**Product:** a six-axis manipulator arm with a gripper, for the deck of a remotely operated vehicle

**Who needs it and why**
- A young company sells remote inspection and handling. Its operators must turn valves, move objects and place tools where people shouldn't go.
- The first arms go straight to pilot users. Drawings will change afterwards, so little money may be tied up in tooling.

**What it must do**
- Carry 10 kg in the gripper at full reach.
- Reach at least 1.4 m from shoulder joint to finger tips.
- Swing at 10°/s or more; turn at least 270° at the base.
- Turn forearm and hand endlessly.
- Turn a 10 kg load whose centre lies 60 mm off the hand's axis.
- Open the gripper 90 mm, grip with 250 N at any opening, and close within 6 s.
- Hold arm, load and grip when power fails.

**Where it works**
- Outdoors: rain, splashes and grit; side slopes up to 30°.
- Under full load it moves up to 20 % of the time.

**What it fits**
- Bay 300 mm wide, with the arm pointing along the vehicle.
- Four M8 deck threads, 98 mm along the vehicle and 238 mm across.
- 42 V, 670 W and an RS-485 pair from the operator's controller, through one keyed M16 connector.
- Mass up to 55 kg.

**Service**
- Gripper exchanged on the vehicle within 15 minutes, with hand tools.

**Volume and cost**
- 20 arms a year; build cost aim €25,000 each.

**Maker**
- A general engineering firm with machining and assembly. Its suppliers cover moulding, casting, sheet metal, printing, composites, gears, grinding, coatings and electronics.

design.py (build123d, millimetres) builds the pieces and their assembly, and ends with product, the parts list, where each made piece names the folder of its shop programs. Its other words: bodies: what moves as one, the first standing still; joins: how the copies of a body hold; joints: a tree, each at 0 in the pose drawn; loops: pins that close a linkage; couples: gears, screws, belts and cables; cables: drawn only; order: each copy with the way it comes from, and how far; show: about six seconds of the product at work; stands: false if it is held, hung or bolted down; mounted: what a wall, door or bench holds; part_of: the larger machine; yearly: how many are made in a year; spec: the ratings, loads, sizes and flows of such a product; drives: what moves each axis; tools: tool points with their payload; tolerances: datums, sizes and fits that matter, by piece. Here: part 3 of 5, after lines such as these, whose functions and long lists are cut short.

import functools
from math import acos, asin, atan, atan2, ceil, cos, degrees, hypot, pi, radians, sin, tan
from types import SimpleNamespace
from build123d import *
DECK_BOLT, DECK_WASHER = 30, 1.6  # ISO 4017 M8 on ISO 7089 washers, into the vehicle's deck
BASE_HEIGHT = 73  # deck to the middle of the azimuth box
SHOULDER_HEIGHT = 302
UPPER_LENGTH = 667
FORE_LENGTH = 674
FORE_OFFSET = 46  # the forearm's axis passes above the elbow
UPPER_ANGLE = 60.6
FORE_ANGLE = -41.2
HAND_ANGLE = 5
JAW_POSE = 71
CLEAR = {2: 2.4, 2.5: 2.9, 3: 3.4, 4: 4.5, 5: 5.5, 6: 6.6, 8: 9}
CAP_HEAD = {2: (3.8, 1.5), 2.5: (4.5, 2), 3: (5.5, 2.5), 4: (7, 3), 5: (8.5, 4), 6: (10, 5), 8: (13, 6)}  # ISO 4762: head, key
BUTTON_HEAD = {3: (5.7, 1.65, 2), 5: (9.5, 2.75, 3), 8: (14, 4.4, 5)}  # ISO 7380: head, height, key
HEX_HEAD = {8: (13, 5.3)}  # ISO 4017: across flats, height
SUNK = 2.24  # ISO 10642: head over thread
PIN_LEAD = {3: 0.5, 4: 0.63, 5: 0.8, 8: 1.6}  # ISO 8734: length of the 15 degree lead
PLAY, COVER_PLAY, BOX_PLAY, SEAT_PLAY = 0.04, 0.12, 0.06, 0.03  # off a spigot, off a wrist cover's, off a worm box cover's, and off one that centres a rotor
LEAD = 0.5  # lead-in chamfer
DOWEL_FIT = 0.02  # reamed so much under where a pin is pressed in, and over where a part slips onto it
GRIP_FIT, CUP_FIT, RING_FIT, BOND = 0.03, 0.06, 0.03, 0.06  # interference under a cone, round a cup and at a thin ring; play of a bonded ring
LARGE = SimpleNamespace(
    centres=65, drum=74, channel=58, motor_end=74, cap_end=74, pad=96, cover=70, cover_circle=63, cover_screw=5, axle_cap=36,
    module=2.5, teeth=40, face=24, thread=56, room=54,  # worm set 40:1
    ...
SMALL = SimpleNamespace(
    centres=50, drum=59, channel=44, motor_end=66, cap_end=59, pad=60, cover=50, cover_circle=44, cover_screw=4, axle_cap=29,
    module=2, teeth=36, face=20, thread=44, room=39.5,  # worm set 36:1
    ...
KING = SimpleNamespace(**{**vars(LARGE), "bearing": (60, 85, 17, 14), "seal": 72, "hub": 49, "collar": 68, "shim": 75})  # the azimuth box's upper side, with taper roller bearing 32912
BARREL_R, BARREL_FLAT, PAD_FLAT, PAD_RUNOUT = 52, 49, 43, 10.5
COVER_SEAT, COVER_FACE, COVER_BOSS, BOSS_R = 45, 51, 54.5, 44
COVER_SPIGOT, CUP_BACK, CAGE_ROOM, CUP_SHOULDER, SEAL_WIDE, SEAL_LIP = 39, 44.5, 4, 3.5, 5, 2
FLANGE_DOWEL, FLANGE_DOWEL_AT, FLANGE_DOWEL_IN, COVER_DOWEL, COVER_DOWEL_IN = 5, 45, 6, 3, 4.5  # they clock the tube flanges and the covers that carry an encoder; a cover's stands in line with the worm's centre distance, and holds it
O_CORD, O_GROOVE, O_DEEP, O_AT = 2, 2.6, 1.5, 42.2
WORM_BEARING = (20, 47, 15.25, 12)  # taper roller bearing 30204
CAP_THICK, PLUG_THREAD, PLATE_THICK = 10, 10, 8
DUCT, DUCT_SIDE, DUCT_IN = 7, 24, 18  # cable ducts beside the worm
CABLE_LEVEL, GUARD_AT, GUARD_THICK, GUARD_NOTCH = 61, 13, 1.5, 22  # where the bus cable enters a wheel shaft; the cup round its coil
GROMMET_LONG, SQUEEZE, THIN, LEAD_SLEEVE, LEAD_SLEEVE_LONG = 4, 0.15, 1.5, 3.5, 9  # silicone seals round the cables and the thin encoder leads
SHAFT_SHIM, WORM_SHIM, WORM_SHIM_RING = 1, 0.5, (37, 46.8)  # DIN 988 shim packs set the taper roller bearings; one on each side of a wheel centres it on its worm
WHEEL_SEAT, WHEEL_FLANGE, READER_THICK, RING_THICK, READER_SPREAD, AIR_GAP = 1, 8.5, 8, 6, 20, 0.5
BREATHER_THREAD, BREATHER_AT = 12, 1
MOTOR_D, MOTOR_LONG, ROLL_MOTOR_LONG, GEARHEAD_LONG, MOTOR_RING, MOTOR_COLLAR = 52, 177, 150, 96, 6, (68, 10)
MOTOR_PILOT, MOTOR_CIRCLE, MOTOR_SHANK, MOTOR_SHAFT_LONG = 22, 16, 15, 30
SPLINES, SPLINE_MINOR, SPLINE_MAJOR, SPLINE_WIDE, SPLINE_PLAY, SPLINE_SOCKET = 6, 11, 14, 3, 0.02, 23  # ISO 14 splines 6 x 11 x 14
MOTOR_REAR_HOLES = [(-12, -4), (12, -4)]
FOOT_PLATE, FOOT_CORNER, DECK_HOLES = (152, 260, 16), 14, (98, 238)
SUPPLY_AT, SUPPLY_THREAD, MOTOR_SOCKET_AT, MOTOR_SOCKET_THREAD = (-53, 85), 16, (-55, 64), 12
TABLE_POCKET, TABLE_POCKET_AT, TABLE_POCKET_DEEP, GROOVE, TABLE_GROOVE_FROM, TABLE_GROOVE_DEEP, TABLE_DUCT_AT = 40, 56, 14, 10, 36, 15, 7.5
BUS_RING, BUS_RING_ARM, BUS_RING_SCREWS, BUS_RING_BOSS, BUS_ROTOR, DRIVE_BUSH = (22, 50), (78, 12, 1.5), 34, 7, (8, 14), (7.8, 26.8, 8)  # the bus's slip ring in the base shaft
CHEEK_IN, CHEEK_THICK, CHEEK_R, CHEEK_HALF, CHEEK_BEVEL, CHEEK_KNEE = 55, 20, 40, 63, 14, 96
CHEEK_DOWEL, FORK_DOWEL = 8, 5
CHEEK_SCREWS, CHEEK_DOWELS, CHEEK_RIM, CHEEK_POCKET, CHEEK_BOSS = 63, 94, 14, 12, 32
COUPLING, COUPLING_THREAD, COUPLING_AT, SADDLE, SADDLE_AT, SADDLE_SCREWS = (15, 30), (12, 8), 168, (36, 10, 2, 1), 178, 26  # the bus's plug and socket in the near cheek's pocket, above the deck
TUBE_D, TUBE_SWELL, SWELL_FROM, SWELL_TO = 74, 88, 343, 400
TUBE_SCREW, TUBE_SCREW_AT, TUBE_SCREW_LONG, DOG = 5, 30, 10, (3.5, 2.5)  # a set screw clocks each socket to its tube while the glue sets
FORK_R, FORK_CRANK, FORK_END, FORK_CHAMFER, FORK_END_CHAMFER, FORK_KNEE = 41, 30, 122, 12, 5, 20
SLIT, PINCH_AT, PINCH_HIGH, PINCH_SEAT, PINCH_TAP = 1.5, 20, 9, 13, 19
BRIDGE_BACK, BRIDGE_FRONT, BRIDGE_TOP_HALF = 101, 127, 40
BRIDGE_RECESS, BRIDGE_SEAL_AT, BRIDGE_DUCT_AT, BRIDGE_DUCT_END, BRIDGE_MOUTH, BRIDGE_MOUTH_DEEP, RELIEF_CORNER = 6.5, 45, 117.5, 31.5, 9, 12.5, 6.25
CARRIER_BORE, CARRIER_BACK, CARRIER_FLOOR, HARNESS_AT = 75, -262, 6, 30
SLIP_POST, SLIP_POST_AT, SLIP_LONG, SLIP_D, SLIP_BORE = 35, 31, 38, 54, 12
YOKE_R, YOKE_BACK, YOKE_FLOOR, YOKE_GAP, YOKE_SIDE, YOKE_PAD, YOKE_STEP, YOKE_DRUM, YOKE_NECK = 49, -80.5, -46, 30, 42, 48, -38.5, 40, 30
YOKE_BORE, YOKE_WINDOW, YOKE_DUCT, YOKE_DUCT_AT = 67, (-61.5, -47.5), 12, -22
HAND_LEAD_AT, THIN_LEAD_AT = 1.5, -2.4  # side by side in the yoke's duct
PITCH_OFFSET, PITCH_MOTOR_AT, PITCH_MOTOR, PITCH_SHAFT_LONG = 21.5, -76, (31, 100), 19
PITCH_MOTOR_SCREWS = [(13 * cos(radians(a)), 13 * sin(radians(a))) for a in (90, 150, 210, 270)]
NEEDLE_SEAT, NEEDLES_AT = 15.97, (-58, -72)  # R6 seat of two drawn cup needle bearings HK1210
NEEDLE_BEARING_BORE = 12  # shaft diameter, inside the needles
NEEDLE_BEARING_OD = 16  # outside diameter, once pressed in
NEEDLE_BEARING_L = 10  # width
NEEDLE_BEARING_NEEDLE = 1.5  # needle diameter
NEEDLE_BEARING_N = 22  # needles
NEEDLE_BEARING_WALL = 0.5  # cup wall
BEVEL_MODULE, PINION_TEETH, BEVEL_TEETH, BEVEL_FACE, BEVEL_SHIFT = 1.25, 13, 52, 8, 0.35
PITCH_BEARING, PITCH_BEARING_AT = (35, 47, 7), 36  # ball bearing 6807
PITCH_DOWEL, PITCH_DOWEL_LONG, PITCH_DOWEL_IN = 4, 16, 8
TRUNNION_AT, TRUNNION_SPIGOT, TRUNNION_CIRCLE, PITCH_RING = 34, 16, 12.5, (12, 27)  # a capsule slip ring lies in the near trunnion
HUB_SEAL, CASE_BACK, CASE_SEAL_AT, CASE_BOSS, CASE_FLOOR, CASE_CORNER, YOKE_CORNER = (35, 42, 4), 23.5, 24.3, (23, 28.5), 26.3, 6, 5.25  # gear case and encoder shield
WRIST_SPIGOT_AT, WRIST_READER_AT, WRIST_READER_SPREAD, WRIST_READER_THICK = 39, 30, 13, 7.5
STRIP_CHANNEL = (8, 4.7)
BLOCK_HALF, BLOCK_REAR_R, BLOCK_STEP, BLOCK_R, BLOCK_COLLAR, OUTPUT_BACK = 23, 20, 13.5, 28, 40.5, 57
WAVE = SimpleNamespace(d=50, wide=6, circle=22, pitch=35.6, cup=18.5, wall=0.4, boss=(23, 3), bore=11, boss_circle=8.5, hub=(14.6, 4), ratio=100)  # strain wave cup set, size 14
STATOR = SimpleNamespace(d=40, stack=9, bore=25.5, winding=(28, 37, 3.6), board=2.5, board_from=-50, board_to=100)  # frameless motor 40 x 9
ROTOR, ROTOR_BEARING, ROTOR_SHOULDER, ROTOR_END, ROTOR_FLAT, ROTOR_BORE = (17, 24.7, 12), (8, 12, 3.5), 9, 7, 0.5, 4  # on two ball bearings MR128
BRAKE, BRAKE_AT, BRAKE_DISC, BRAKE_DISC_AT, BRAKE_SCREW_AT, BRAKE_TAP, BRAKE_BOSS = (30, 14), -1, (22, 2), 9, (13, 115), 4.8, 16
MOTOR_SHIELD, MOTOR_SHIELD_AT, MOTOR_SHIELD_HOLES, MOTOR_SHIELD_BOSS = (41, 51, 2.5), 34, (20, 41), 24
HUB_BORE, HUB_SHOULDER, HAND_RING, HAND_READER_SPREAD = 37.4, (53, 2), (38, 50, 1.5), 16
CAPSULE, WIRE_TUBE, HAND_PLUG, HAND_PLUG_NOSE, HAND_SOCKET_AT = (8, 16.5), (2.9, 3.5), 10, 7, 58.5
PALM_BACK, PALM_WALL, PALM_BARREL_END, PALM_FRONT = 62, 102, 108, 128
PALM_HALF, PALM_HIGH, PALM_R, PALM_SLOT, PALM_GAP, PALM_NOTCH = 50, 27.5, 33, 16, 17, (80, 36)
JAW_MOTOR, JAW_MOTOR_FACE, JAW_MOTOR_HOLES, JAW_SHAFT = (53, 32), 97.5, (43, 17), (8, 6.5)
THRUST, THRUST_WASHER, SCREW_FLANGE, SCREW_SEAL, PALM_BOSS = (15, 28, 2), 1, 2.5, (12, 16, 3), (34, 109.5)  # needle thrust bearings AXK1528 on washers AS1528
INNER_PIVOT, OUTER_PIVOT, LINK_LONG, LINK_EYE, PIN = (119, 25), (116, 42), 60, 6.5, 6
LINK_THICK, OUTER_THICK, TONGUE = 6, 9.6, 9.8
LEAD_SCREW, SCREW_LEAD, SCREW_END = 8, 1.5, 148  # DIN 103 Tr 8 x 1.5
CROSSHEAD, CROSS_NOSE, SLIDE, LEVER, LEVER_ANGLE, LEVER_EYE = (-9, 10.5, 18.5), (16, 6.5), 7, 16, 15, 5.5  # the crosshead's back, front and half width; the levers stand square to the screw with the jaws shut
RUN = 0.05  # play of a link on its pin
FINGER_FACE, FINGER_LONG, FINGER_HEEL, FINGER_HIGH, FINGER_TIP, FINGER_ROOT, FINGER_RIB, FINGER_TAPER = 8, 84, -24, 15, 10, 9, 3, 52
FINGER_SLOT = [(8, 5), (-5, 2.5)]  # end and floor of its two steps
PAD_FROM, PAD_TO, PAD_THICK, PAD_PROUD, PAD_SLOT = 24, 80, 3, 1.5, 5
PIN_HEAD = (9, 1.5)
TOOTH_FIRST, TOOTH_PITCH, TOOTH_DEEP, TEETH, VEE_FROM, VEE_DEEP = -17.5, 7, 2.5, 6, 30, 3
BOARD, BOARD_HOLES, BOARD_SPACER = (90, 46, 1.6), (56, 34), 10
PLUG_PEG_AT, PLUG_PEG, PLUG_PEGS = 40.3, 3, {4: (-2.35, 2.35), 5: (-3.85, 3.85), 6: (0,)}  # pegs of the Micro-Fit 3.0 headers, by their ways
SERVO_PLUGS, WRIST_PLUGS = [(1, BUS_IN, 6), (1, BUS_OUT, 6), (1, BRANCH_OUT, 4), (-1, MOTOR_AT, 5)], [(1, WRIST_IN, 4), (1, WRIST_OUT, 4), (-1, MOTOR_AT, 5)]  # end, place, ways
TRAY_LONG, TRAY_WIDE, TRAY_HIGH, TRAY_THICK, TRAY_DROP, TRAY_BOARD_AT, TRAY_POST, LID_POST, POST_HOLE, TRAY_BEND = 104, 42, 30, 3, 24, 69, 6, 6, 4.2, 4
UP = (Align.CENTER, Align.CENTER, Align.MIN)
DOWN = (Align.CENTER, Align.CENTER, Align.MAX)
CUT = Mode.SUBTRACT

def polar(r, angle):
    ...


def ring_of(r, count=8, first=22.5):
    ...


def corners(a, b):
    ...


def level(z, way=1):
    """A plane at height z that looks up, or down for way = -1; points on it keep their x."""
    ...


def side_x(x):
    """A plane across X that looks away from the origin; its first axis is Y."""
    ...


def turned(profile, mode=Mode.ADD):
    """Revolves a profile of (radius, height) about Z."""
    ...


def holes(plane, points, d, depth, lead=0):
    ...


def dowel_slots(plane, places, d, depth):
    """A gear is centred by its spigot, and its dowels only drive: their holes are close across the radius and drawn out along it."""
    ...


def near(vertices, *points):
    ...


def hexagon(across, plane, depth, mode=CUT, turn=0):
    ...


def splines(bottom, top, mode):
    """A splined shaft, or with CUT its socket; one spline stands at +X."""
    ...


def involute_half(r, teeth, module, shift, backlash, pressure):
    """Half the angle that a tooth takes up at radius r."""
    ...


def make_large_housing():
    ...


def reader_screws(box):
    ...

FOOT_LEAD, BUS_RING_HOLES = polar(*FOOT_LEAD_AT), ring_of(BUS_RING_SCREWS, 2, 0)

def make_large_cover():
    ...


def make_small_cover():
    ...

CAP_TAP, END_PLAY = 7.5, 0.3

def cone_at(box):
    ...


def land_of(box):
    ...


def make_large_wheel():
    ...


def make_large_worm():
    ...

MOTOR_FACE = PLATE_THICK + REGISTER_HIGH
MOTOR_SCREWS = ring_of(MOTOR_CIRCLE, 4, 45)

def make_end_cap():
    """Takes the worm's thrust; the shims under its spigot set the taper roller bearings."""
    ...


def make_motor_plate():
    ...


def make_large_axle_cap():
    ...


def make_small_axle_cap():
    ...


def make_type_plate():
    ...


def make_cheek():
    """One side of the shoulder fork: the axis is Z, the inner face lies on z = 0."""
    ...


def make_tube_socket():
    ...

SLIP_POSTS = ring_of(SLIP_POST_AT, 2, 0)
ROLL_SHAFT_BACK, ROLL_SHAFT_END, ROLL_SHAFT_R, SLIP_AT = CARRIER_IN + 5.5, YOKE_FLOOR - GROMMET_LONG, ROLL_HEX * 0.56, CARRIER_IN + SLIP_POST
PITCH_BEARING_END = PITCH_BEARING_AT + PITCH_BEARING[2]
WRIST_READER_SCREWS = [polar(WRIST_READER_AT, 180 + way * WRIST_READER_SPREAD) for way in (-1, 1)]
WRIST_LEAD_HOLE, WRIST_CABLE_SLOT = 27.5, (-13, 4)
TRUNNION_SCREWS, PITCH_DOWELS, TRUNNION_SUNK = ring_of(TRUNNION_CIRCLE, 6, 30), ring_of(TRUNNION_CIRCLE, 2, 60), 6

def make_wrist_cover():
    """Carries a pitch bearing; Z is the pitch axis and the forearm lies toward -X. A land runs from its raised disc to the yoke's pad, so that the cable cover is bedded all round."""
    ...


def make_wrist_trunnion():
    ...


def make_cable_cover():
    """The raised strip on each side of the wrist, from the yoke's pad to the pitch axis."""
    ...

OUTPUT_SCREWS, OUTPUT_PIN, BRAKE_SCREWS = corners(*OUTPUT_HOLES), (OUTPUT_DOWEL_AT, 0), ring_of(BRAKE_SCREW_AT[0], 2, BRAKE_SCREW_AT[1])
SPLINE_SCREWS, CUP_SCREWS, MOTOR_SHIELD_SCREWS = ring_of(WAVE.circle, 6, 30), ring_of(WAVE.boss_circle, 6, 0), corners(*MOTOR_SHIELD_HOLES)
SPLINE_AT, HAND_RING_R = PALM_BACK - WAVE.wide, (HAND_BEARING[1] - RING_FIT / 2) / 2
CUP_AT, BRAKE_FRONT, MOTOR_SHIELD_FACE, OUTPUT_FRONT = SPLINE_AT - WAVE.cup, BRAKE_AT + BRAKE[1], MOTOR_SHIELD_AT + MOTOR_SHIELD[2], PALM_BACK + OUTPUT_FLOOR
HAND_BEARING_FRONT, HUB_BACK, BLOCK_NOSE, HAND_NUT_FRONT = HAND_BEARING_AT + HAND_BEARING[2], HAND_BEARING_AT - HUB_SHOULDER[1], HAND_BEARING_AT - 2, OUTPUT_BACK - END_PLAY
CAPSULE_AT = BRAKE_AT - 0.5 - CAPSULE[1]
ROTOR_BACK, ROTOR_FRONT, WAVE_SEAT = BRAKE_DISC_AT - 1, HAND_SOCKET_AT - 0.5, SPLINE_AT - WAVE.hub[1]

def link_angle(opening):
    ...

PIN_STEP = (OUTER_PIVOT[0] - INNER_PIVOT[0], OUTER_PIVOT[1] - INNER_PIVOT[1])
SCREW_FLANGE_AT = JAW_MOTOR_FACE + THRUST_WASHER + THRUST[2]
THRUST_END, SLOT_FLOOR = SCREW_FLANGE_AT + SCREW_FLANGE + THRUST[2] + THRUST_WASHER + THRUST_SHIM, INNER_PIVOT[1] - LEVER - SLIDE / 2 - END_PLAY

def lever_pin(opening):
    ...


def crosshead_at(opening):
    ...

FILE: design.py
def make_crosshead():
    """Bronze nut of the lead screw; the square middles of the levers' pins slide in its two slots."""
    back, front, half = CROSSHEAD
    with BuildPart() as part:
        with BuildSketch() as outline:
            side = [(back, -half), (front, -half), (front, -CROSS_NOSE[1]), (CROSS_NOSE[0], -CROSS_NOSE[1])]
            Polygon(*side, *[(x, -y) for x, y in side[::-1]], align=None)
            fillet([v for v in outline.vertices() if v.X < CROSS_NOSE[0]], 4.25)
        extrude(amount=TONGUE, both=True)
        with Locations(*ring_of(SLOT_FLOOR + half / 2, 2, 90)):
            Box(SLIDE + RUN, half, 2 * TONGUE, mode=CUT)
        holes(side_x(CROSS_NOSE[0]), [(0, 0)], LEAD_SCREW, CROSS_NOSE[0] - back)
    return part.part


CROSS_PIN_END, CROSS_PIN_R = PALM_SLOT - 0.5, 0.68 * SLIDE
CROSS_PIN = [(0, -CROSS_PIN_END), (PIN / 2, -CROSS_PIN_END, 0.3), (PIN / 2, -TONGUE), (CROSS_PIN_R, -TONGUE), (CROSS_PIN_R, TONGUE), (PIN / 2, TONGUE), (PIN / 2, CROSS_PIN_END, 0.3), (0, CROSS_PIN_END)]


def make_crosshead_pin():
    """Its flats bear on the crosshead and its ends turn in a pair of inner links, so that the force passes through faces only."""
    with BuildPart() as part:
        turned(CROSS_PIN)
        Box(SLIDE, SLIDE, 2 * PALM_SLOT, mode=Mode.INTERSECT)
    return part.part


def make_inner_link():
    """A bell crank: the long arm carries the finger, the lever takes the crosshead's pin."""
    eye = polar(LEVER, LEVER_ANGLE - 90)
    with BuildPart() as part:
        with BuildSketch() as outline:
            SlotCenterPoint((LINK_LONG / 2, 0), (LINK_LONG, 0), 2 * LINK_EYE)
            SlotCenterPoint(polar(LEVER / 2, LEVER_ANGLE - 90), eye, 2 * LEVER_EYE)
            fillet(near(outline.vertices(), (LINK_EYE, -LINK_EYE), (-LINK_EYE, -LINK_EYE)), 3.25)
        extrude(amount=LINK_THICK / 2, both=True)
        holes(level(LINK_THICK / 2), [(0, 0), eye], PIN + RUN, LINK_THICK)
        holes(level(LINK_THICK / 2), [(LINK_LONG, 0)], PIN - DOWEL_FIT, LINK_THICK)
    return part.part

def make_outer_link():
    with BuildPart() as part:
        with BuildSketch():
            SlotCenterPoint((LINK_LONG / 2, 0), (LINK_LONG, 0), 2 * PIN)
        extrude(amount=OUTER_THICK / 2, both=True)
        Cylinder(PIN, 2 * PALM_SLOT - 0.2)
        holes(level(PALM_SLOT), [(0, 0), (LINK_LONG, 0)], PIN + RUN, 2 * PALM_SLOT)
    return part.part


def make_finger():
    """Its origin is the inner link's pin; the gripping face looks toward -Y."""
    px, py = PIN_STEP
    heel, back = px - LINK_EYE, py + LINK_EYE
    ridge = [(FINGER_LONG, 1), (56, 12), (24, back)]
    with BuildPart() as part:
        with BuildSketch() as outline:
            Polygon((FINGER_HEEL, -FINGER_FACE), (FINGER_LONG, -FINGER_FACE), *ridge, (heel, back), (heel, 3.5), (FINGER_HEEL, 1.5 - FINGER_FACE), align=None)
            fillet(near(outline.vertices(), (heel, 3.5), (heel, back)), 6.5)
        extrude(amount=FINGER_HIGH, both=True)
        with BuildSketch(Plane.XZ):  # thin root for the inner links, taper to the tip
            half = [(FINGER_HEEL - 1, -TONGUE), (FINGER_ROOT, -TONGUE), (FINGER_ROOT, -FINGER_HIGH), (FINGER_TAPER, -FINGER_HIGH), (FINGER_LONG - 4, -FINGER_TIP), (FINGER_LONG + 1, 5 - FINGER_TIP)]
            Polygon(*half, *[(x, -z) for x, z in half[::-1]], align=None)
        extrude(amount=2 * back, both=True, mode=Mode.INTERSECT)
        for way in (1, -1):  # a rib stays along the back
            with BuildSketch(Plane.XY.offset(way * OUTER_THICK / 2)):
                Polygon(*[(x, y - FINGER_RIB) for x, y in ridge], (FINGER_ROOT + 3, back), (FINGER_LONG, back), align=None)
            extrude(amount=FINGER_HIGH, dir=(0, 0, way), mode=CUT)
        for end, floor in FINGER_SLOT:  # slot for the outer link
            with BuildSketch(Plane.XZ.offset(-floor)), Locations((FINGER_HEEL, 0)):
                RectangleRounded(2 * (end - FINGER_HEEL), OUTER_THICK + 0.2, 3.25)
            extrude(amount=-back, mode=CUT)
        with BuildSketch(), Locations(*[(TOOTH_FIRST + k * TOOTH_PITCH, -FINGER_FACE) for k in range(TEETH)]):  # teeth
            RegularPolygon(TOOTH_DEEP, 4)
        extrude(amount=FINGER_HIGH, both=True, mode=CUT)
        with BuildSketch(Plane.YZ.offset(VEE_FROM)), Locations((-FINGER_FACE, 0)):  # vee for rods and cables
            RegularPolygon(VEE_DEEP, 4)
        extrude(amount=FINGER_LONG, mode=CUT)
        with Locations(Plane((VEE_FROM, -FINGER_FACE, 0), z_dir=(0, 1, 0))):
            Cone(VEE_DEEP, 0, VEE_DEEP, align=UP, mode=CUT)
        with Locations(((PAD_FROM + PAD_TO) / 2, -FINGER_FACE, 0)):  # seat of the pad, whose ends take its shear
            Box(PAD_TO - PAD_FROM, 2 * (PAD_THICK - PAD_PROUD), 2 * FINGER_HIGH, mode=CUT)
        holes(level(TONGUE), [(0, 0)], PIN + RUN, 2 * TONGUE)
        holes(level(TONGUE), [PIN_STEP], PIN - DOWEL_FIT, 2 * TONGUE)
    return part.part


def make_finger_pad():
    """Rubber, 70 Shore A: it lies flat on the load whatever the pins' play. A slot leaves the vee open."""
    with BuildPart() as part:
        with BuildSketch():
            half = [(PAD_FROM + 0.2, 0.5 - FINGER_HIGH), (FINGER_TAPER, 0.5 - FINGER_HIGH), (PAD_TO - 0.2, 0.5 - FINGER_TIP)]
            Polygon(*half, *[(x, -y) for x, y in half[::-1]], align=None)
            SlotCenterPoint((PAD_TO, 0), (VEE_FROM + 1, 0), PAD_SLOT, mode=CUT)
        extrude(amount=PAD_THICK)
    return part.part


# ================================================================ servo boards and their tray
TRAY_POSTS = [(TRAY_BOARD_AT + x, y) for x, y in corners(*BOARD_HOLES)]


def bare_board(plugs):
    with BuildPart() as part:
        with BuildSketch():
            RectangleRounded(*BOARD[:2], 2)
        extrude(amount=BOARD[2])
        holes(level(BOARD[2]), corners(*BOARD_HOLES), 3.2, BOARD[2])
        holes(level(BOARD[2]), [(end * PLUG_PEG_AT, y + peg) for end, y, ways in plugs for peg in PLUG_PEGS[ways]], PLUG_PEG, BOARD[2])
    return part.part


def make_servo_board():
    return bare_board(SERVO_PLUGS)


def make_wrist_board():
    return bare_board(WRIST_PLUGS)


def make_board_tray():
    """An angle of sheet that is screwed to the back of a gear motor."""
    with BuildPart() as part:
        with BuildSketch(Plane.XZ) as section:
            Polygon((0, 0), (TRAY_LONG, 0), (TRAY_LONG, TRAY_THICK), (TRAY_THICK, TRAY_THICK), (TRAY_THICK, TRAY_HIGH), (0, TRAY_HIGH), align=None)
            fillet(near(section.vertices(), (0, 0)), TRAY_BEND + TRAY_THICK)
            fillet(near(section.vertices(), (TRAY_THICK, TRAY_THICK)), TRAY_BEND)
        extrude(amount=TRAY_WIDE / 2, both=True)
        holes(level(TRAY_THICK), TRAY_POSTS, POST_HOLE, TRAY_THICK)
        holes(side_x(TRAY_THICK), [(x, TRAY_DROP + y) for x, y in MOTOR_REAR_HOLES], CLEAR[3], TRAY_THICK)
    return part.part


# ================================================================ bought pieces
def cap_screw(d, length):
    head, key = CAP_HEAD[d]
    with BuildPart() as part:
        turned([(0, -length), (d / 2, -length, 0.1 * d), (d / 2, 0), (head / 2, 0), (head / 2, d, 0.1 * d), (0, d)])
        hexagon(key, level(d), -0.55 * d)
    return part.part


def button_screw(d, length):
    head, high, key = BUTTON_HEAD[d]
    with BuildPart() as part:
        with BuildSketch(Plane.XZ):
            with BuildLine():
                Polyline((0.2 * head, high), (0, high), (0, -length), (0.4 * d, -length), (d / 2, 0.1 * d - length), (d / 2, 0), (head / 2, 0), (head / 2, 0.15 * high))
                RadiusArc((head / 2, 0.15 * high), (0.2 * head, high), -0.6 * head)
            make_face()
        revolve(axis=Axis.Z)
        hexagon(key, level(high), -0.6 * high)
    return part.part


def sunk_screw(d, length):
    with BuildPart() as part:
        turned([(0, -length), (d / 2, -length, 0.1 * d), (d / 2, (1 - SUNK) * d / 2), (SUNK * d / 2, 0), (0, 0)])
        hexagon(0.5 * d + 0.5, level(0), -0.4 * d)
    return part.part


def hex_bolt(d, length):
    across, high = HEX_HEAD[d]
    with BuildPart() as part:
        hexagon(across, Plane.XY, high, Mode.ADD)
        turned([(0, 0), (0.6 * across, 0), (0.6 * across, high, 0.12 * across), (0, high)], Mode.INTERSECT)
        turned([(0, -length), (d / 2, -length, 0.1 * d), (d / 2, 0), (0, 0)])
    return part.part


def make_tube_screw():
    with BuildPart() as part:  # ISO 4028
        turned([(0, -TUBE_SCREW_LONG), (DOG[0] / 2, -TUBE_SCREW_LONG, 0.3), (DOG[0] / 2, DOG[1] - TUBE_SCREW_LONG), (TUBE_SCREW / 2, DOG[1] - TUBE_SCREW_LONG, LEAD), (TUBE_SCREW / 2, 0, LEAD), (0, 0)])
        hexagon(TUBE_SCREW / 2, level(0), -3)
    return part.part


def make_pivot_pin():
    with BuildPart() as part:
        turned([(0, 0), (PIN / 2, 0, 0.1 * PIN), (PIN / 2, 2 * PALM_HIGH), (PIN_HEAD[0] / 2, 2 * PALM_HIGH), (PIN_HEAD[0] / 2, 2 * PALM_HIGH + PIN_HEAD[1], LEAD), (0, 2 * PALM_HIGH + PIN_HEAD[1])])
    return part.part


def sleeve(bore, outside, length, start=0):
    with BuildPart() as part:
        turned([(bore / 2, start), (outside / 2, start), (outside / 2, start + length), (bore / 2, start + length)])
    return part.part


def grommet(bore, hole=DUCT, length=GROMMET_LONG):
    """As moulded: its hole squeezes the wall by 15 %."""
    return sleeve(bore, round(hole + SQUEEZE * (hole - bore), 1), length)


def make_duct_seal():
    with BuildPart() as part:
        Cylinder(YOKE_DUCT / 2 + 0.5, GROMMET_LONG, align=UP)
        holes(level(GROMMET_LONG), [(0, HAND_LEAD_AT)], SMALL.bus, GROMMET_LONG)
        holes(level(GROMMET_LONG), [(0, THIN_LEAD_AT)], THIN, GROMMET_LONG)
    return part.part


def dowel(d, length):
    with BuildPart() as part:
        turned([(0, 0), (d / 2, 0, 0.1 * d), (d / 2, length, 0.1 * d), (0, length)])
    return part.part


def hardened_pin(d, length):
    """ISO 8734, ground to m6; the end on z = 0 goes in first."""
    with BuildPart() as part:
        turned([(0, 0), (d / 2 - PIN_LEAD[d] * tan(radians(15)), 0), (d / 2, PIN_LEAD[d]), (d / 2, length), (0, length)])
        fillet(part.edges().sort_by(Axis.Z)[-1], 0.08 * d)
    return part.part


def make_grease_plug():
    with BuildPart() as part:  # DIN 908 M10 x 1
        turned([(0, -8), (PLUG_THREAD / 2, -8, LEAD), (PLUG_THREAD / 2, 0), (7, 0), (7, 3, LEAD), (0, 3)])
        hexagon(5, level(3), -5)
    return part.part


def make_breather():
    with BuildPart() as part:
        hexagon(17, Plane.XY, 6, Mode.ADD)
        turned([(2, -9), (BREATHER_THREAD / 2, -9, LEAD), (BREATHER_THREAD / 2, 7), (7.5, 7), (7.5, 14, 2), (0, 14), (0, 8), (2, 8)])
    return part.part


def standoff(length):
    with BuildPart() as part:  # M3, male-female
        hexagon(5.5, Plane.XY, length, Mode.ADD)
        Cylinder(1.5, 6, align=DOWN)
        holes(level(length), [(0, 0)], 3, 7)
    return part.part


def taper_race(size, z):
    bore, outside = size[:2]
    return bore / 2 + 0.66 * (outside - bore) / 2 + z * tan(radians(13))


def taper_cup(size):
    """The outer ring, its back on z = 0."""
    with BuildPart() as part:
        turned([(taper_race(size, 0), 0), (size[1] / 2, 0, 0.6), (size[1] / 2, size[3]), (taper_race(size, size[3]), size[3])])
    return part.part


def taper_cone(size):
    """The inner ring with its rollers and cage."""
    bore, outside, wide, cup = size
    rib, first, last = bore / 2 + 0.25 * (outside - bore) / 2, 1.5, cup + 1
    with BuildPart() as part:
        turned([(bore / 2, 0), (rib, 0), (rib, first), (taper_race(size, first) - 0.03, first), (taper_race(size, last) - 0.03, last), (rib + 3, last + 1), (rib + 3, wide), (bore / 2, wide, 0.6)])
    return part.part


def bearing_ring(size, outer):
    """One ring of a sealed ball or crossed roller bearing; the inner one is drawn with the rolling elements."""
    bore, outside, wide = size
    a, b, c, d = bore / 2, bore / 2 + 0.32 * (outside - bore) / 2, bore / 2 + 0.64 * (outside - bore) / 2, outside / 2
    race = min(1, (outside - bore) / 12)
    with BuildPart() as part:
        if outer:
            turned([(c, 0), (d, 0, 0.3), (d, wide, 0.3), (c, wide), (c, 0.7 * wide), (c + race, wide / 2), (c, 0.3 * wide)])
        else:
            c -= 0.03
            turned([(a, 0, 0.3), (b, 0), (b, 0.5), (c, 0.5), (c, 0.3 * wide), (c + race, wide / 2), (c, 0.7 * wide), (c, wide - 0.5), (b, wide - 0.5), (b, wide), (a, wide, 0.3)])
    return part.part


def make_needle_bearing_cup():
    with BuildPart() as cup:
        Cylinder(NEEDLE_BEARING_OD / 2, NEEDLE_BEARING_L)
        fillet(cup.edges().filter_by(GeomType.CIRCLE), 0.8 * NEEDLE_BEARING_WALL)  # drawn and rolled over
        Cylinder(NEEDLE_BEARING_OD / 2 - NEEDLE_BEARING_WALL, NEEDLE_BEARING_L - 2 * NEEDLE_BEARING_WALL, mode=Mode.SUBTRACT)
        Cylinder(NEEDLE_BEARING_BORE / 2 + 0.2 * NEEDLE_BEARING_NEEDLE, NEEDLE_BEARING_L, mode=Mode.SUBTRACT)  # the lips keep the cage in
    return Pos(0, 0, NEEDLE_BEARING_L / 2) * cup.part


def make_needle_bearing_needles():
    middle, room = (NEEDLE_BEARING_BORE + NEEDLE_BEARING_NEEDLE) / 2, NEEDLE_BEARING_L - 2 * NEEDLE_BEARING_WALL
    with BuildPart() as needles:
        Cylinder(middle + 0.25 * NEEDLE_BEARING_NEEDLE, room - 0.2)  # the cage
        Cylinder(middle - 0.2 * NEEDLE_BEARING_NEEDLE, room, mode=Mode.SUBTRACT)
        with PolarLocations(middle, NEEDLE_BEARING_N):
            Cylinder(NEEDLE_BEARING_NEEDLE / 2 - 0.01, room - 0.4 * NEEDLE_BEARING_NEEDLE - 0.6)
    return Pos(0, 0, NEEDLE_BEARING_L / 2) * needles.part


def lip_seal(bore, outside, wide=SEAL_WIDE, dust_lip=False):
    """Its lip and open side look toward z = 0."""
    a, b = bore / 2, outside / 2 + 0.04
    wall = (b - a) / 5
    outer_lip = [(a, wide), (a + 0.6 * wall, wide - wall)] if dust_lip else [(a + 0.7 * wall, wide)]
    with BuildPart() as part:
        turned([(a, 1), (a + 1.3 * wall, 0.5), (a + 1.7 * wall, wide - wall), (b - wall, wide - wall), (b - wall, 0), (b, 0, 0.3), (b, wide), *outer_lip])
    return part.part


def shaft_seal(box):
    return lip_seal(2 * land_of(box), box.seal, dust_lip=True)


def o_ring(bore, cord=O_CORD):
    with BuildPart() as part:
        Torus((bore + cord) / 2, cord / 2)
    return part.part


def read_head(inner, outer, thick, spread, screws=(), d=None):
    """A sector at -X that hangs under z = 0."""
    with BuildPart() as part:
        with BuildSketch():
            Circle(outer)
            Circle(inner, mode=CUT)
            Polygon((0, 0), polar(2 * outer, 180 - spread), polar(2 * outer, 180 + spread), align=None, mode=Mode.INTERSECT)
        extrude(amount=-thick)
        if screws:
            holes(level(0), screws, CLEAR[d], thick)
    return part.part


def box_reader(box):
    """Reads the ring's rim, and so clears ring and bearing when its cover is drawn off."""
    return read_head(box.ring / 2 + AIR_GAP, box.hub, READER_THICK, READER_SPREAD + 8, reader_screws(box), 2.5)


def make_pitch_reader():
    return read_head(WRIST_LEAD_HOLE - 0.5, YOKE_BORE / 2 - 0.4, WRIST_READER_THICK, WRIST_READER_SPREAD + 8, WRIST_READER_SCREWS, 2)


HAND_READER_FACE = HUB_BACK - HAND_RING[2] - AIR_GAP


def make_hand_reader():
    """Stands on the motor's shield, over the hole for its lead, and reads the ring's face."""
    return read_head(HAND_RING[0] / 2, MOTOR_SHIELD[1] / 2, HAND_READER_FACE - MOTOR_SHIELD_FACE, HAND_READER_SPREAD)


def make_pitch_encoder_disc():
    with BuildPart() as part:
        turned([(TRUNNION_SPIGOT / 2, BLOCK_HALF), (HUB_SEAL[0] / 2, BLOCK_HALF, LEAD), (HUB_SEAL[0] / 2, YOKE_GAP + 0.5), (WRIST_LEAD_HOLE - 1, YOKE_GAP + 0.5), (WRIST_LEAD_HOLE - 1, TRUNNION_AT), (TRUNNION_SPIGOT / 2, TRUNNION_AT)])
        holes(level(TRUNNION_AT), TRUNNION_SCREWS, CLEAR[3], TRUNNION_AT - BLOCK_HALF)
    return part.part


OUTLET_AT, OUTLET_BACK = MOTOR_D / 2 + 4, -140


def gear_motor(length, sealed=False):
    """Planetary gearhead, brushless motor, sensors and any brake in one case; the shaft points along +Z."""
    r, ring = MOTOR_D / 2, length - MOTOR_LONG + GEARHEAD_LONG
    front = [(r, -MOTOR_COLLAR[1]), (MOTOR_COLLAR[0] / 2, -MOTOR_COLLAR[1], 1), (MOTOR_COLLAR[0] / 2, 0)] if sealed else [(r, 0, LEAD)]
    with BuildPart() as part:
        turned([(0, -length), (r, -length, 1.5), (r, -ring - MOTOR_RING), (r - 2, -ring - MOTOR_RING), (r - 2, -ring), (r, -ring), *front, (MOTOR_PILOT / 2, 0), (MOTOR_PILOT / 2, 3), (0, 3)])
        holes(level(3), [(0, 0)], MOTOR_SHANK + 0.06, 23)
        holes(level(-15.95), [(0, 0)], 20, 4.05)
        holes(level(0), MOTOR_SCREWS, 4, 8)
        if sealed:
            with Locations((0, -OUTLET_AT, OUTLET_BACK)):  # cable outlet
                Cylinder(6, 24, align=UP)
        else:
            holes(level(-length, -1), [(x, -y) for x, y in MOTOR_REAR_HOLES], 3, 7)
    return part.part


def make_motor_shaft():
    with BuildPart() as part:
        splines(3, MOTOR_SHAFT_LONG, Mode.ADD)
        turned([(0, 0), (SPLINE_MAJOR / 2 + 0.5, 0), (SPLINE_MAJOR / 2 + 0.5, MOTOR_SHAFT_LONG, 2.3), (0, MOTOR_SHAFT_LONG)], Mode.INTERSECT)
        turned([(0, -19.95), (9.9, -19.95), (9.9, -16), (MOTOR_SHANK / 2, -16), (MOTOR_SHANK / 2, 3), (0, 3)])
    return part.part


def make_pitch_motor():
    d, length = PITCH_MOTOR
    with BuildPart() as part:
        turned([(0, -length), (d / 2, -length, 1), (d / 2, 0, LEAD), (NEEDLE_SEAT / 2 - PLAY, 0), (NEEDLE_SEAT / 2 - PLAY, 2), (0, 2)])
        holes(level(2), [(0, 0)], 8.06, 14)
        holes(level(0), PITCH_MOTOR_SCREWS, 3, 7)
    return part.part


def d_shaft(d, start, end, mode, flat=1):
    with BuildSketch(level(start)) as section:
        Circle(d / 2)
        with Locations((d - flat, 0)):
            Rectangle(d, d, mode=CUT)
    extrude(section.sketch, end - start, mode=mode)


def make_pitch_motor_shaft():
    with BuildPart() as part:
        turned([(0, -11.95), (4, -11.95), (4, 3), (0, 3)])
        d_shaft(8, 3, PITCH_SHAFT_LONG, Mode.ADD)
    return part.part


def bevel_teeth(teeth, mate, shift, back):
    """Straight bevel teeth on their root cone, with the apex at the origin and the gear below it; a tooth stands at +X. back closes the blank's profile."""
    cone, pitch_r = atan(teeth / mate), teeth * BEVEL_MODULE / 2
    slant, virtual = pitch_r / sin(cone), pitch_r / cos(cone)
    toe, root, tip = 1 - BEVEL_FACE / slant, BEVEL_MODULE * (shift - 1.2), BEVEL_MODULE * (shift + 1)
    heel = lambda high, k=1: (k * (pitch_r + high * cos(cone)), k * (high * sin(cone) - slant * cos(cone)))
    flank = [polar(virtual + h, degrees(involute_half(virtual + h, 2 * virtual / BEVEL_MODULE, BEVEL_MODULE, shift, 0.08, radians(20)))) for h in (root - 0.4, root / 3, tip / 3, tip)]
    sections = []
    for k in (0.998, toe + 0.002):
        with BuildSketch(Plane((heel(0, k)[0], 0, heel(0, k)[1]), x_dir=(cos(cone), 0, sin(cone)), z_dir=(-sin(cone), 0, cos(cone)))) as section:
            with BuildLine():
                left, right = ([(k * (x - virtual), way * k * y) for x, y in flank] for way in (1, -1))
                Spline(left)
                Spline(right)
                Line(left[0], right[0])
                Line(left[-1], right[-1])
            make_face()
        sections.append(section.sketch.face())
    with BuildPart() as tooth:
        loft(sections, ruled=True)
    turned(back(heel(root - 0.8), heel(root - 0.8, toe)) + [heel(root - 0.8, toe), heel(root, toe), heel(root), heel(root - 0.8)])
    with PolarLocations(0, teeth):
        add(tooth.part)


def make_pitch_gear():
    hub, back = PITCH_OFFSET - BLOCK_HALF, PITCH_OFFSET - TRUNNION_AT
    with BuildPart() as part:
        bevel_teeth(BEVEL_TEETH, PINION_TEETH, -BEVEL_SHIFT, lambda heel, toe: [(heel[0], back), (TRUNNION_SPIGOT / 2, back), (TRUNNION_SPIGOT / 2, hub), (HUB_SEAL[0] / 2, hub, LEAD), (HUB_SEAL[0] / 2, toe[1])])
        holes(level(hub), TRUNNION_SCREWS, CLEAR[3], hub - back)
        dowel_slots(level(hub), PITCH_DOWELS, PITCH_DOWEL, hub - back)
    return part.part


def make_pitch_pinion():
    end, journal = PITCH_MOTOR_AT + 3.5, NEEDLE_BEARING_BORE / 2 - 0.01
    with BuildPart() as part:
        bevel_teeth(PINION_TEETH, BEVEL_TEETH, BEVEL_SHIFT, lambda heel, toe: [(7.3, heel[1] - 1), (7.3, YOKE_FLOOR - 0.95), (journal, YOKE_FLOOR - 0.95), (journal, end), (0, end), (0, toe[1])])
        d_shaft(8.02, end, PITCH_MOTOR_AT + PITCH_SHAFT_LONG, CUT)  # the motor's shaft bottoms here and takes the thrust
    return part.part


def make_slip_ring_stator():
    with BuildPart() as part:
        turned([(10.05, 0), (SLIP_POST_AT + 4, 0), (SLIP_POST_AT + 4, 6), (SLIP_D / 2, 6), (SLIP_D / 2, SLIP_LONG - 3, 1), (10.05, SLIP_LONG - 3)])
        holes(level(6), SLIP_POSTS, 3, 6)
    return part.part


def make_slip_ring_rotor():
    with BuildPart() as part:
        turned([((SLIP_BORE + BOND) / 2, 0), (10, 0), (10, SLIP_LONG - 2.9), (20, SLIP_LONG - 2.9), (20, SLIP_LONG), ((SLIP_BORE + BOND) / 2, SLIP_LONG)])
    return part.part


BUS_RING_TOP, PITCH_LUG_AT, PITCH_LUG_LONG = COVER_BOSS - BUS_RING[1], PITCH_BEARING_END + 1, 8


def make_bus_ring_stator():
    """Hangs from the foot by a thin arm that takes only its drag; the leads leave the boss sideways."""
    with BuildPart() as part:
        turned([((BUS_ROTOR[0] + BOND) / 2, BUS_RING_TOP), (BUS_RING[0] / 2, BUS_RING_TOP, 1), (BUS_RING[0] / 2, COVER_BOSS + BUS_RING_BOSS, LEAD), (0, COVER_BOSS + BUS_RING_BOSS), (0, COVER_SEAT), ((BUS_ROTOR[0] + BOND) / 2, COVER_SEAT)])
        with BuildSketch(level(COVER_BOSS)):
            SlotOverall(*BUS_RING_ARM[:2])
        extrude(amount=BUS_RING_ARM[2])
        holes(level(COVER_BOSS + BUS_RING_ARM[2]), BUS_RING_HOLES, CLEAR[3], BUS_RING_ARM[2])
    return part.part


def make_pitch_ring_case():
    with BuildPart() as part:
        turned([(0, PITCH_BEARING_END - PITCH_RING[1]), (PITCH_RING[0] / 2, PITCH_BEARING_END - PITCH_RING[1], LEAD), (PITCH_RING[0] / 2, PITCH_BEARING_END), (2.53, PITCH_BEARING_END), (2.53, BLOCK_HALF), (0, BLOCK_HALF)])
    return part.part


def make_pitch_ring_core():
    """Its lug stands in the wrist cover's slot and leads the wires off along the cable cover."""
    with BuildPart() as part:
        with BuildSketch(level(PITCH_LUG_AT)):
            SlotCenterPoint((-PITCH_LUG_LONG / 4, 0), (0, 0), STRIP_CHANNEL[0] - BOND)
        extrude(amount=YOKE_PAD + STRIP_CHANNEL[1] - BOND - PITCH_LUG_AT)
        turned([(0, BLOCK_HALF + 0.05), (2.5, BLOCK_HALF + 0.05), (2.5, PITCH_LUG_AT), (0, PITCH_LUG_AT)])
    return part.part


def make_wrist_roll_stator():
    inner, outer, high = STATOR.winding[0] / 2, STATOR.winding[1] / 2, STATOR.winding[2]
    with BuildPart() as part:
        turned([(STATOR.bore / 2, 0), (inner, 0), (inner, -high), (outer, -high, LEAD), (outer, 0), (STATOR.d / 2, 0), (STATOR.d / 2, STATOR.stack), (outer, STATOR.stack),
                (outer, STATOR.stack + high, 1), (inner, STATOR.stack + high, 1), (inner, STATOR.stack), (STATOR.bore / 2, STATOR.stack)])
        with BuildSketch(Plane.XZ.rotated((0, 0, STATOR.board_from))), Locations((inner, -high)):
            Rectangle(outer - inner, STATOR.board, align=(Align.MIN, Align.MAX))
        revolve(axis=Axis.Z, revolution_arc=STATOR.board_to - STATOR.board_from)
    return part.part


def make_wrist_roll_brake():
    bore, room, r = ROTOR_END / 2 + 0.5, BRAKE_DISC[0] / 2 + 0.2, (BRAKE[0] - PLAY) / 2
    with BuildPart() as part:
        turned([(bore, BRAKE_AT), (r, BRAKE_AT, LEAD), (r, BRAKE_FRONT), (bore, BRAKE_FRONT), (bore, BRAKE_DISC_AT + BRAKE_DISC[1] + RUN), (room, BRAKE_DISC_AT + BRAKE_DISC[1] + RUN), (room, BRAKE_DISC_AT - RUN), (bore, BRAKE_DISC_AT - RUN)])
        holes(level(BRAKE_FRONT), BRAKE_SCREWS, CLEAR[2], BRAKE[1])
    return part.part


def make_brake_disc():
    with BuildPart() as part:
        Cylinder(BRAKE_DISC[0] / 2, BRAKE_DISC[1], align=UP)
        d_shaft(ROTOR_END, 0, BRAKE_DISC[1], CUT, ROTOR_FLAT)
    return part.part


def make_circular_spline():
    with BuildPart() as part:
        turned([(WAVE.pitch / 2, SPLINE_AT), (WAVE.d / 2, SPLINE_AT, LEAD), (WAVE.d / 2, PALM_BACK, LEAD), (WAVE.pitch / 2, PALM_BACK)])
        holes(level(PALM_BACK), SPLINE_SCREWS, 3.5, WAVE.wide)
    return part.part


CUP_R = WAVE.pitch / 2 - 0.15


def make_flexspline():
    boss, floor, inner = WAVE.boss[0] / 2, CUP_AT + 0.2, CUP_R - WAVE.wall
    with BuildPart() as part:
        turned([(WAVE.bore / 2, CUP_AT), (boss, CUP_AT), (boss, floor), (CUP_R, floor, 1.5), (CUP_R, PALM_BACK), (inner, PALM_BACK), (inner, floor + WAVE.wall, 1.3), (boss, floor + WAVE.wall),
                (boss, CUP_AT + WAVE.boss[1]), (WAVE.bore / 2, CUP_AT + WAVE.boss[1])])
        holes(level(CUP_AT + WAVE.boss[1]), CUP_SCREWS, 3.5, WAVE.boss[1])
    return part.part


def make_wave_generator():
    """Its hub points into the cup, and its face is recessed for the hand's socket."""
    r, face = CUP_R - WAVE.wall - 0.3, PALM_BACK - END_PLAY
    with BuildPart() as part:
        turned([(0, WAVE_SEAT), (WAVE.hub[0] / 2, WAVE_SEAT), (WAVE.hub[0] / 2, SPLINE_AT), (r, SPLINE_AT, LEAD), (r, face), (0, face)])
        holes(level(face), [(0, 0)], HAND_PLUG + 2, face - ROTOR_FRONT)
        d_shaft(ROTOR_END, WAVE_SEAT, ROTOR_FRONT, CUT, ROTOR_FLAT)
    return part.part


def encoder_ring(box):
    """Its solid steel hub is pressed onto the journal, between the collar and the bearing's cone."""
    return sleeve(box.bearing[0], box.ring, RING_THICK)


WIRE_TUBE_END, CAPSULE_END, STUB_END = HAND_SOCKET_AT + 2, CAPSULE_AT + CAPSULE[1], BRAKE_AT + 4


def make_hand_socket():
    """The wire tube ends in its back."""
    nose, tube = HAND_PLUG_NOSE / 2 + 0.05, (WIRE_TUBE[1] + BOND) / 2
    with BuildPart() as part:
        turned([(0, WIRE_TUBE_END), (tube, WIRE_TUBE_END), (tube, HAND_SOCKET_AT), (HAND_PLUG / 2, HAND_SOCKET_AT, 0.3), (HAND_PLUG / 2, OUTPUT_FRONT), (nose, OUTPUT_FRONT, LEAD), (nose, PALM_BACK), (0, PALM_BACK)])
    return part.part


def make_hand_plug():
    """Sits in the jaw motor's back, and mates as the gripper goes onto its pilot and dowel."""
    back = JAW_MOTOR_FACE - JAW_MOTOR[1]
    with BuildPart() as part:
        turned([(0, PALM_BACK + END_PLAY), (HAND_PLUG_NOSE / 2, PALM_BACK + END_PLAY, LEAD), (HAND_PLUG_NOSE / 2, back), (HAND_PLUG / 2, back), (HAND_PLUG / 2, back + 1.5), (0, back + 1.5)])
    return part.part


def make_capsule_stator():
    with BuildPart() as part:
        turned([(0, CAPSULE_AT), (CAPSULE[0] / 2, CAPSULE_AT, 0.3), (CAPSULE[0] / 2, CAPSULE_END), (2.55, CAPSULE_END), (2.55, CAPSULE_AT + 2), (0, CAPSULE_AT + 2)])
    return part.part


def make_capsule_rotor():
    stub = (WIRE_TUBE[0] - BOND) / 2
    with BuildPart() as part:
        turned([(0, CAPSULE_AT + 2.05), (2.5, CAPSULE_AT + 2.05), (2.5, BRAKE_AT), (stub, BRAKE_AT), (stub, STUB_END, 0.3), (0, STUB_END)])
    return part.part


def make_jaw_motor():
    """An outrunner round a planetary stage, its face on z = 0."""
    with BuildPart() as part:
        turned([(0, -JAW_MOTOR[1]), (JAW_MOTOR[0] / 2, -JAW_MOTOR[1], LEAD), (JAW_MOTOR[0] / 2, 0, LEAD), (0, 0)])
        holes(level(0), corners(*JAW_MOTOR_HOLES), 3, 6)
        holes(level(0), [(0, 0)], JAW_SHAFT[0] + 0.06, 12)
        holes(level(-JAW_MOTOR[1], -1), [(0, 0)], HAND_PLUG + BOND, 1.5)
    return part.part


def make_jaw_motor_shaft():
    with BuildPart() as part:
        Cylinder(JAW_SHAFT[0] / 2, 11.95, align=DOWN)
        d_shaft(JAW_SHAFT[0], 0, JAW_SHAFT[1], Mode.ADD)
    return part.part

def make_lead_screw():
    """Its flange runs between the thrust bearings, so that the motor's shaft gives torque only."""
    hub, neck, back, front = (THRUST[0] - BOND) / 2, SCREW_SEAL[0] / 2, SCREW_FLANGE_AT + PLAY / 2, SCREW_FLANGE_AT + SCREW_FLANGE - PLAY / 2
    with BuildPart() as part:
        turned([(0, JAW_MOTOR_FACE + END_PLAY), (hub, JAW_MOTOR_FACE + END_PLAY, 0.3), (hub, back), (THRUST[1] / 2, back), (THRUST[1] / 2, front), (hub, front), (hub, THRUST_END - END_PLAY, 0.3), (neck, THRUST_END - END_PLAY),
                (neck, PALM_BOSS[1], LEAD), (LEAD_SCREW / 2, PALM_BOSS[1]), (LEAD_SCREW / 2, SCREW_END, 0.8), (0, SCREW_END)])
        d_shaft(JAW_SHAFT[0] + SEAT_PLAY, JAW_MOTOR_FACE, JAW_MOTOR_FACE + JAW_SHAFT[1] + END_PLAY, CUT)
    return part.part


def make_bus_socket():
    r, thread_r = COUPLING[0] / 2, COUPLING_THREAD[0] / 2
    with BuildPart() as part:
        turned([(0, 0), (r, 0, 3), (r, COUPLING[1], LEAD), (thread_r, COUPLING[1]), (thread_r, COUPLING[1] + COUPLING_THREAD[1], LEAD), (0, COUPLING[1] + COUPLING_THREAD[1])])
    return part.part


def make_bus_plug():
    r, thread_r = COUPLING[0] / 2, COUPLING_THREAD[0] / 2
    with BuildPart() as part:
        turned([(0, COUPLING_THREAD[1]), (thread_r, COUPLING_THREAD[1]), (thread_r, 0), (r, 0, LEAD), (r, COUPLING[1], 3), (0, COUPLING[1])])
    return part.part


def make_bus_saddle():
    """Its feet stand on z = 0, and its screws draw it down on the socket, which lies along Y."""
    (length, wide, thick, strap), r = SADDLE, (COUPLING[0] - BOND) / 2
    with BuildPart() as part:
        with BuildSketch(Plane.XZ):
            Rectangle(length, 2 * thick)
            SlotCenterToCenter(COUPLING[0], 2 * (r + strap), rotation=90)
            SlotCenterToCenter(COUPLING[0], 2 * r, rotation=90, mode=CUT)
            Rectangle(length, length, align=(Align.CENTER, Align.MAX), mode=CUT)
        extrude(amount=wide / 2, both=True)
        holes(level(thick), ring_of(SADDLE_SCREWS / 2, 2, 0), CLEAR[3], thick)
    return part.part


def panel_socket(thread):
    with BuildPart() as part:
        hexagon(thread + 2, Plane.XY, 4, Mode.ADD)
        turned([(0, -5), (thread / 2, -5, LEAD), (thread / 2, 16, LEAD), (thread / 2 - 1.5, 16), (thread / 2 - 1.5, 8), (0, 8)])
    return part.part


def make_motor_plug():
    r = MOTOR_SOCKET_THREAD / 2
    with BuildPart() as part:
        turned([(0, 16), (r, 16), (r, 7), (r + 1.5, 7, LEAD), (r + 1.5, 22, LEAD), (r, 22), (r - 1.5, 38), (0, 38)])
    return part.part


ALONG, FLIP = Rot(0, 90, 0), Rot(0, 180, 0)  # a piece's Z along the link; a piece turned end for end
DECK = Pos(0, 0, DECK_BOLT - DECK_WASHER - FOOT_PLATE[2])
BASE = DECK * Pos(0, 0, BASE_HEIGHT) * Rot(0, 0, 180)
TURRET = DECK * Pos(0, 0, SHOULDER_HEIGHT) * Rot(90, 0, 0)
UPPER = TURRET * Rot(0, 0, UPPER_ANGLE)
ELBOW = UPPER * Pos(UPPER_LENGTH, LARGE.centres - SMALL.centres)
FORE = ELBOW * Rot(0, 0, FORE_ANGLE - UPPER_ANGLE)
WRIST = FORE * Pos(FORE_LENGTH, FORE_OFFSET)
HAND = WRIST * Rot(0, 0, HAND_ANGLE - FORE_ANGLE)
UPPER_LINE, FORE_LINE = UPPER * Pos(0, LARGE.centres) * ALONG, FORE * Pos(0, FORE_OFFSET) * ALONG
WRIST_LINE, HAND_LINE, GRIP = WRIST * ALONG, HAND * ALONG, HAND * Rot(-90, 0, 0)
SIDES = (Pos(), Rot(180, 0, 0))  # near and far side of a link, X kept


def worm_joint(box, frame, turn, flipped=False):
    """The frames of one worm box whose wheel shaft is turned so far in the link's frame; the worm is turned into mesh."""
    line = frame * (FLIP if flipped else Pos()) * Pos(0, box.centres) * ALONG
    mesh = (-1 if flipped else 1) * (turn - 90) * box.teeth - 90
    return SimpleNamespace(
        box=box, frame=frame, housing=frame * (FLIP if flipped else Pos()), axle=frame * Rot(0, 0, turn), line=line, worm=line * Rot(0, 0, mesh), plate=line * Pos(0, 0, box.motor_end),
        cap=line * FLIP * Pos(0, 0, box.cap_end), motor=line * Pos(0, 0, box.motor_end + MOTOR_FACE) * FLIP * Rot(0, 0, 180 * flipped),
        shaft=line * Rot(0, 0, mesh) * Pos(0, 0, box.motor_end + MOTOR_FACE) * Rot(180, 0, 0),
        covers=[frame, frame * (FLIP if flipped else Rot(180, 0, 0))],
    )


J1 = worm_joint(LARGE, BASE, 180)
J2 = worm_joint(LARGE, UPPER, -90 - UPPER_ANGLE)
J3 = worm_joint(SMALL, ELBOW, FORE_ANGLE - UPPER_ANGLE + FORK_CRANK, flipped=True)
WORM_JOINTS = (J1, J2, J3)
TABLE = DECK * Pos(0, 0, BASE_HEIGHT + CHEEK_IN)
CHEEKS = [TURRET * turn * Pos(0, 0, CHEEK_IN) for turn in (Pos(), FLIP)]
COUPLING_LEVEL = CHEEK_IN + CHEEK_POCKET - COUPLING[0] / 2
BUS_SOCKET, BUS_SADDLE = DECK * Pos(0, -COUPLING_LEVEL, COUPLING_AT), CHEEKS[0] * Pos(0, SADDLE_AT - SHOULDER_HEIGHT, CHEEK_POCKET) * FLIP
GUARDS = [j.frame * Rot(0, 0, 90 + way * degrees(acos((j.box.centres - DUCT_IN) / j.box.room))) for j, way in ((J2, -1), (J3, 1))]
FORK_ARMS = [FORE * Rot(0, 0, FORK_CRANK) * Pos(0, 0, way * CHEEK_IN) for way in (1, -1)]
PINCHES = [arm * Pos(-PINCH_AT, -PINCH_SEAT, way * PINCH_HIGH) * Rot(90, 0, 0) for arm, way in zip(FORK_ARMS, (1, -1))]
BRIDGE = FORE_LINE * Pos(0, 0, BRIDGE_FRONT)
SOCKETS = [J2.plate * Pos(0, 0, PLATE_THICK), J3.plate * Pos(0, 0, PLATE_THICK), BRIDGE * Rot(0, 0, 180)]
TUBE_SCREWS = [socket * Pos(DOG[1] - TUBE_SCREW_LONG - TUBE_D / 2, 0, TUBE_SCREW_AT) * Rot(0, -90, 0) for socket in SOCKETS]
LABELS = [j.housing * Pos(0, LARGE.centres + PAD_FLAT) * Rot(-90, 0, 0) for j in (J1, J2)]
WINDOWS = [
    TABLE * Pos(0, GROMMET_LONG + 1 - TABLE_GROOVE_FROM, TABLE_DUCT_AT) * Rot(90, 0, 0), *[j.axle * Pos(j.box.hexagon / 2 - GROMMET_LONG - END_PLAY, 0, CABLE_LEVEL) * ALONG for j in (J2, J3)],
    FORE * Pos(BRIDGE_DUCT_AT, FORE_OFFSET, BRIDGE_SEAL_AT),
]
BUS_DUCTS, LEAD_DUCTS = ([j.plate * Pos(way * side * DUCT_SIDE, -DUCT_IN) for j, side in zip(WORM_JOINTS, (1, 1, -1))] for way in (-1, 1))
ROLL_MOTOR = WRIST_LINE * Pos(0, 0, CARRIER_BACK)
SLIP_RING = WRIST_LINE * Pos(0, 0, SLIP_AT)
PITCH_LINE = WRIST_LINE * Pos(PITCH_OFFSET, 0)
PINION = PITCH_LINE * Rot(0, 0, (180 + FORE_ANGLE - HAND_ANGLE) * BEVEL_TEETH / PINION_TEETH + 180 / PINION_TEETH)
JAW_MOTOR_AT = HAND_LINE * Pos(0, 0, JAW_MOTOR_FACE)
TRAY_MOTORS = [(J2.motor, MOTOR_LONG), (J3.motor, MOTOR_LONG), (ROLL_MOTOR, ROLL_MOTOR_LONG)]
TRAYS = [motor * Pos(0, -TRAY_DROP, -length) * Plane((0, 0, 0), x_dir=(0, 0, -1), z_dir=(0, 1, 0)).location for motor, length in TRAY_MOTORS]
STACKS = [[DECK * Pos(0, 0, LID_POST) * Rot(0, 0, 90)]] + [[tray * Pos(TRAY_BOARD_AT, 0, TRAY_POST + k * (BOARD_SPACER + BOARD[2])) for k in range(count)] for tray, count in zip(TRAYS, (1, 1, 4))]
JAWS = [GRIP * side for side in SIDES]
INNER_LINKS = [jaw * Pos(*INNER_PIVOT) * Rot(0, 0, link_angle(JAW_POSE)) for jaw in JAWS]
OUTER_LINKS = [jaw * Pos(*OUTER_PIVOT) * Rot(0, 0, link_angle(JAW_POSE)) for jaw in JAWS]
FINGERS = [jaw * Pos(*INNER_PIVOT) * Pos(*polar(LINK_LONG, link_angle(JAW_POSE))) for jaw in JAWS]
PADS = [finger * Pos(0, PAD_THICK - PAD_PROUD - FINGER_FACE) * Rot(90, 0, 0) for finger in FINGERS]
CROSS, SLIDES = GRIP * Pos(crosshead_at(JAW_POSE), 0), [jaw * Pos(*lever_pin(JAW_POSE)) for jaw in JAWS]


def on(frame, points, z, piece, down=False):
    """Copies of a piece at points of a frame, at height z; down turns them over."""
    return [frame * Pos(x, y, z) * (FLIP if down else Pos()) * piece for x, y in points]


if __name__ == "__main__":
    cap_screw, button_screw, sunk_screw = map(functools.cache, (cap_screw, button_screw, sunk_screw))
    large_housing, large_cover, large_wheel, large_worm, large_cap = make_large_housing(), make_large_cover(), make_large_wheel(), make_large_worm(), make_large_axle_cap()
    small_cover, small_cap, end_cap, motor_plate, type_plate = make_small_cover(), make_small_axle_cap(), make_end_cap(), make_motor_plate(), make_type_plate()
    cheek, socket, wrist_cover, trunnion, cable_cover = make_cheek(), make_tube_socket(), make_wrist_cover(), make_wrist_trunnion(), make_cable_cover()
    inner_link, outer_link, finger, pad, servo_board, wrist_board, tray = make_inner_link(), make_outer_link(), make_finger(), make_finger_pad(), make_servo_board(), make_wrist_board(), make_board_tray()
    arm_motor, motor_shaft, motor_ring, plug, breather = gear_motor(MOTOR_LONG), make_motor_shaft(), sleeve(MOTOR_D - 4, MOTOR_D + 0.4, MOTOR_RING), make_grease_plug(), make_breather()
    large_cup, large_cone, small_cup, small_cone = taper_cup(LARGE.bearing), taper_cone(LARGE.bearing), taper_cup(SMALL.bearing), taper_cone(SMALL.bearing)
    worm_cup, worm_cone, pitch_outer, pitch_inner = taper_cup(WORM_BEARING), taper_cone(WORM_BEARING), bearing_ring(PITCH_BEARING, True), bearing_ring(PITCH_BEARING, False)
    large_seal, small_seal, hub_seal = shaft_seal(LARGE), shaft_seal(SMALL), lip_seal(*HUB_SEAL)
    large_o_ring, small_o_ring = (o_ring(2 * (box.room - O_DEEP)) for box in (LARGE, SMALL))
    large_reader, large_ring, spacer, slip_post = box_reader(LARGE), encoder_ring(LARGE), standoff(BOARD_SPACER), standoff(SLIP_POST)
    cheek_dowel, fork_dowel, pivot_pin, link_pin, finger_pin, cross_pin = dowel(CHEEK_DOWEL, 20), dowel(FORK_DOWEL, 12), make_pivot_pin(), dowel(PIN, 30), dowel(PIN, 18), make_crosshead_pin()
    deck_washer, lid_post, tray_post = sleeve(8.4, 16, DECK_WASHER), sleeve(3, POST_HOLE, LID_POST), sleeve(3, POST_HOLE, TRAY_POST)
    large_dowel, small_dowel, pitch_dowel = hardened_pin(LARGE.wheel_dowel, LARGE.dowel_long), hardened_pin(SMALL.wheel_dowel, SMALL.dowel_long), hardened_pin(PITCH_DOWEL, PITCH_DOWEL_LONG)
    base_shim, large_shim, small_shim = (sleeve(box.bearing[0] + 0.1, box.shim, SHAFT_SHIM, cone_at(box) - SHAFT_SHIM) for box in (KING, LARGE, SMALL))
    table_dowel, long_dowel, short_dowel, cover_dowel, tube_screw = hardened_pin(CHEEK_DOWEL, 20), dowel(FLANGE_DOWEL, 20), dowel(FLANGE_DOWEL, 12), dowel(COVER_DOWEL, 8), make_tube_screw()
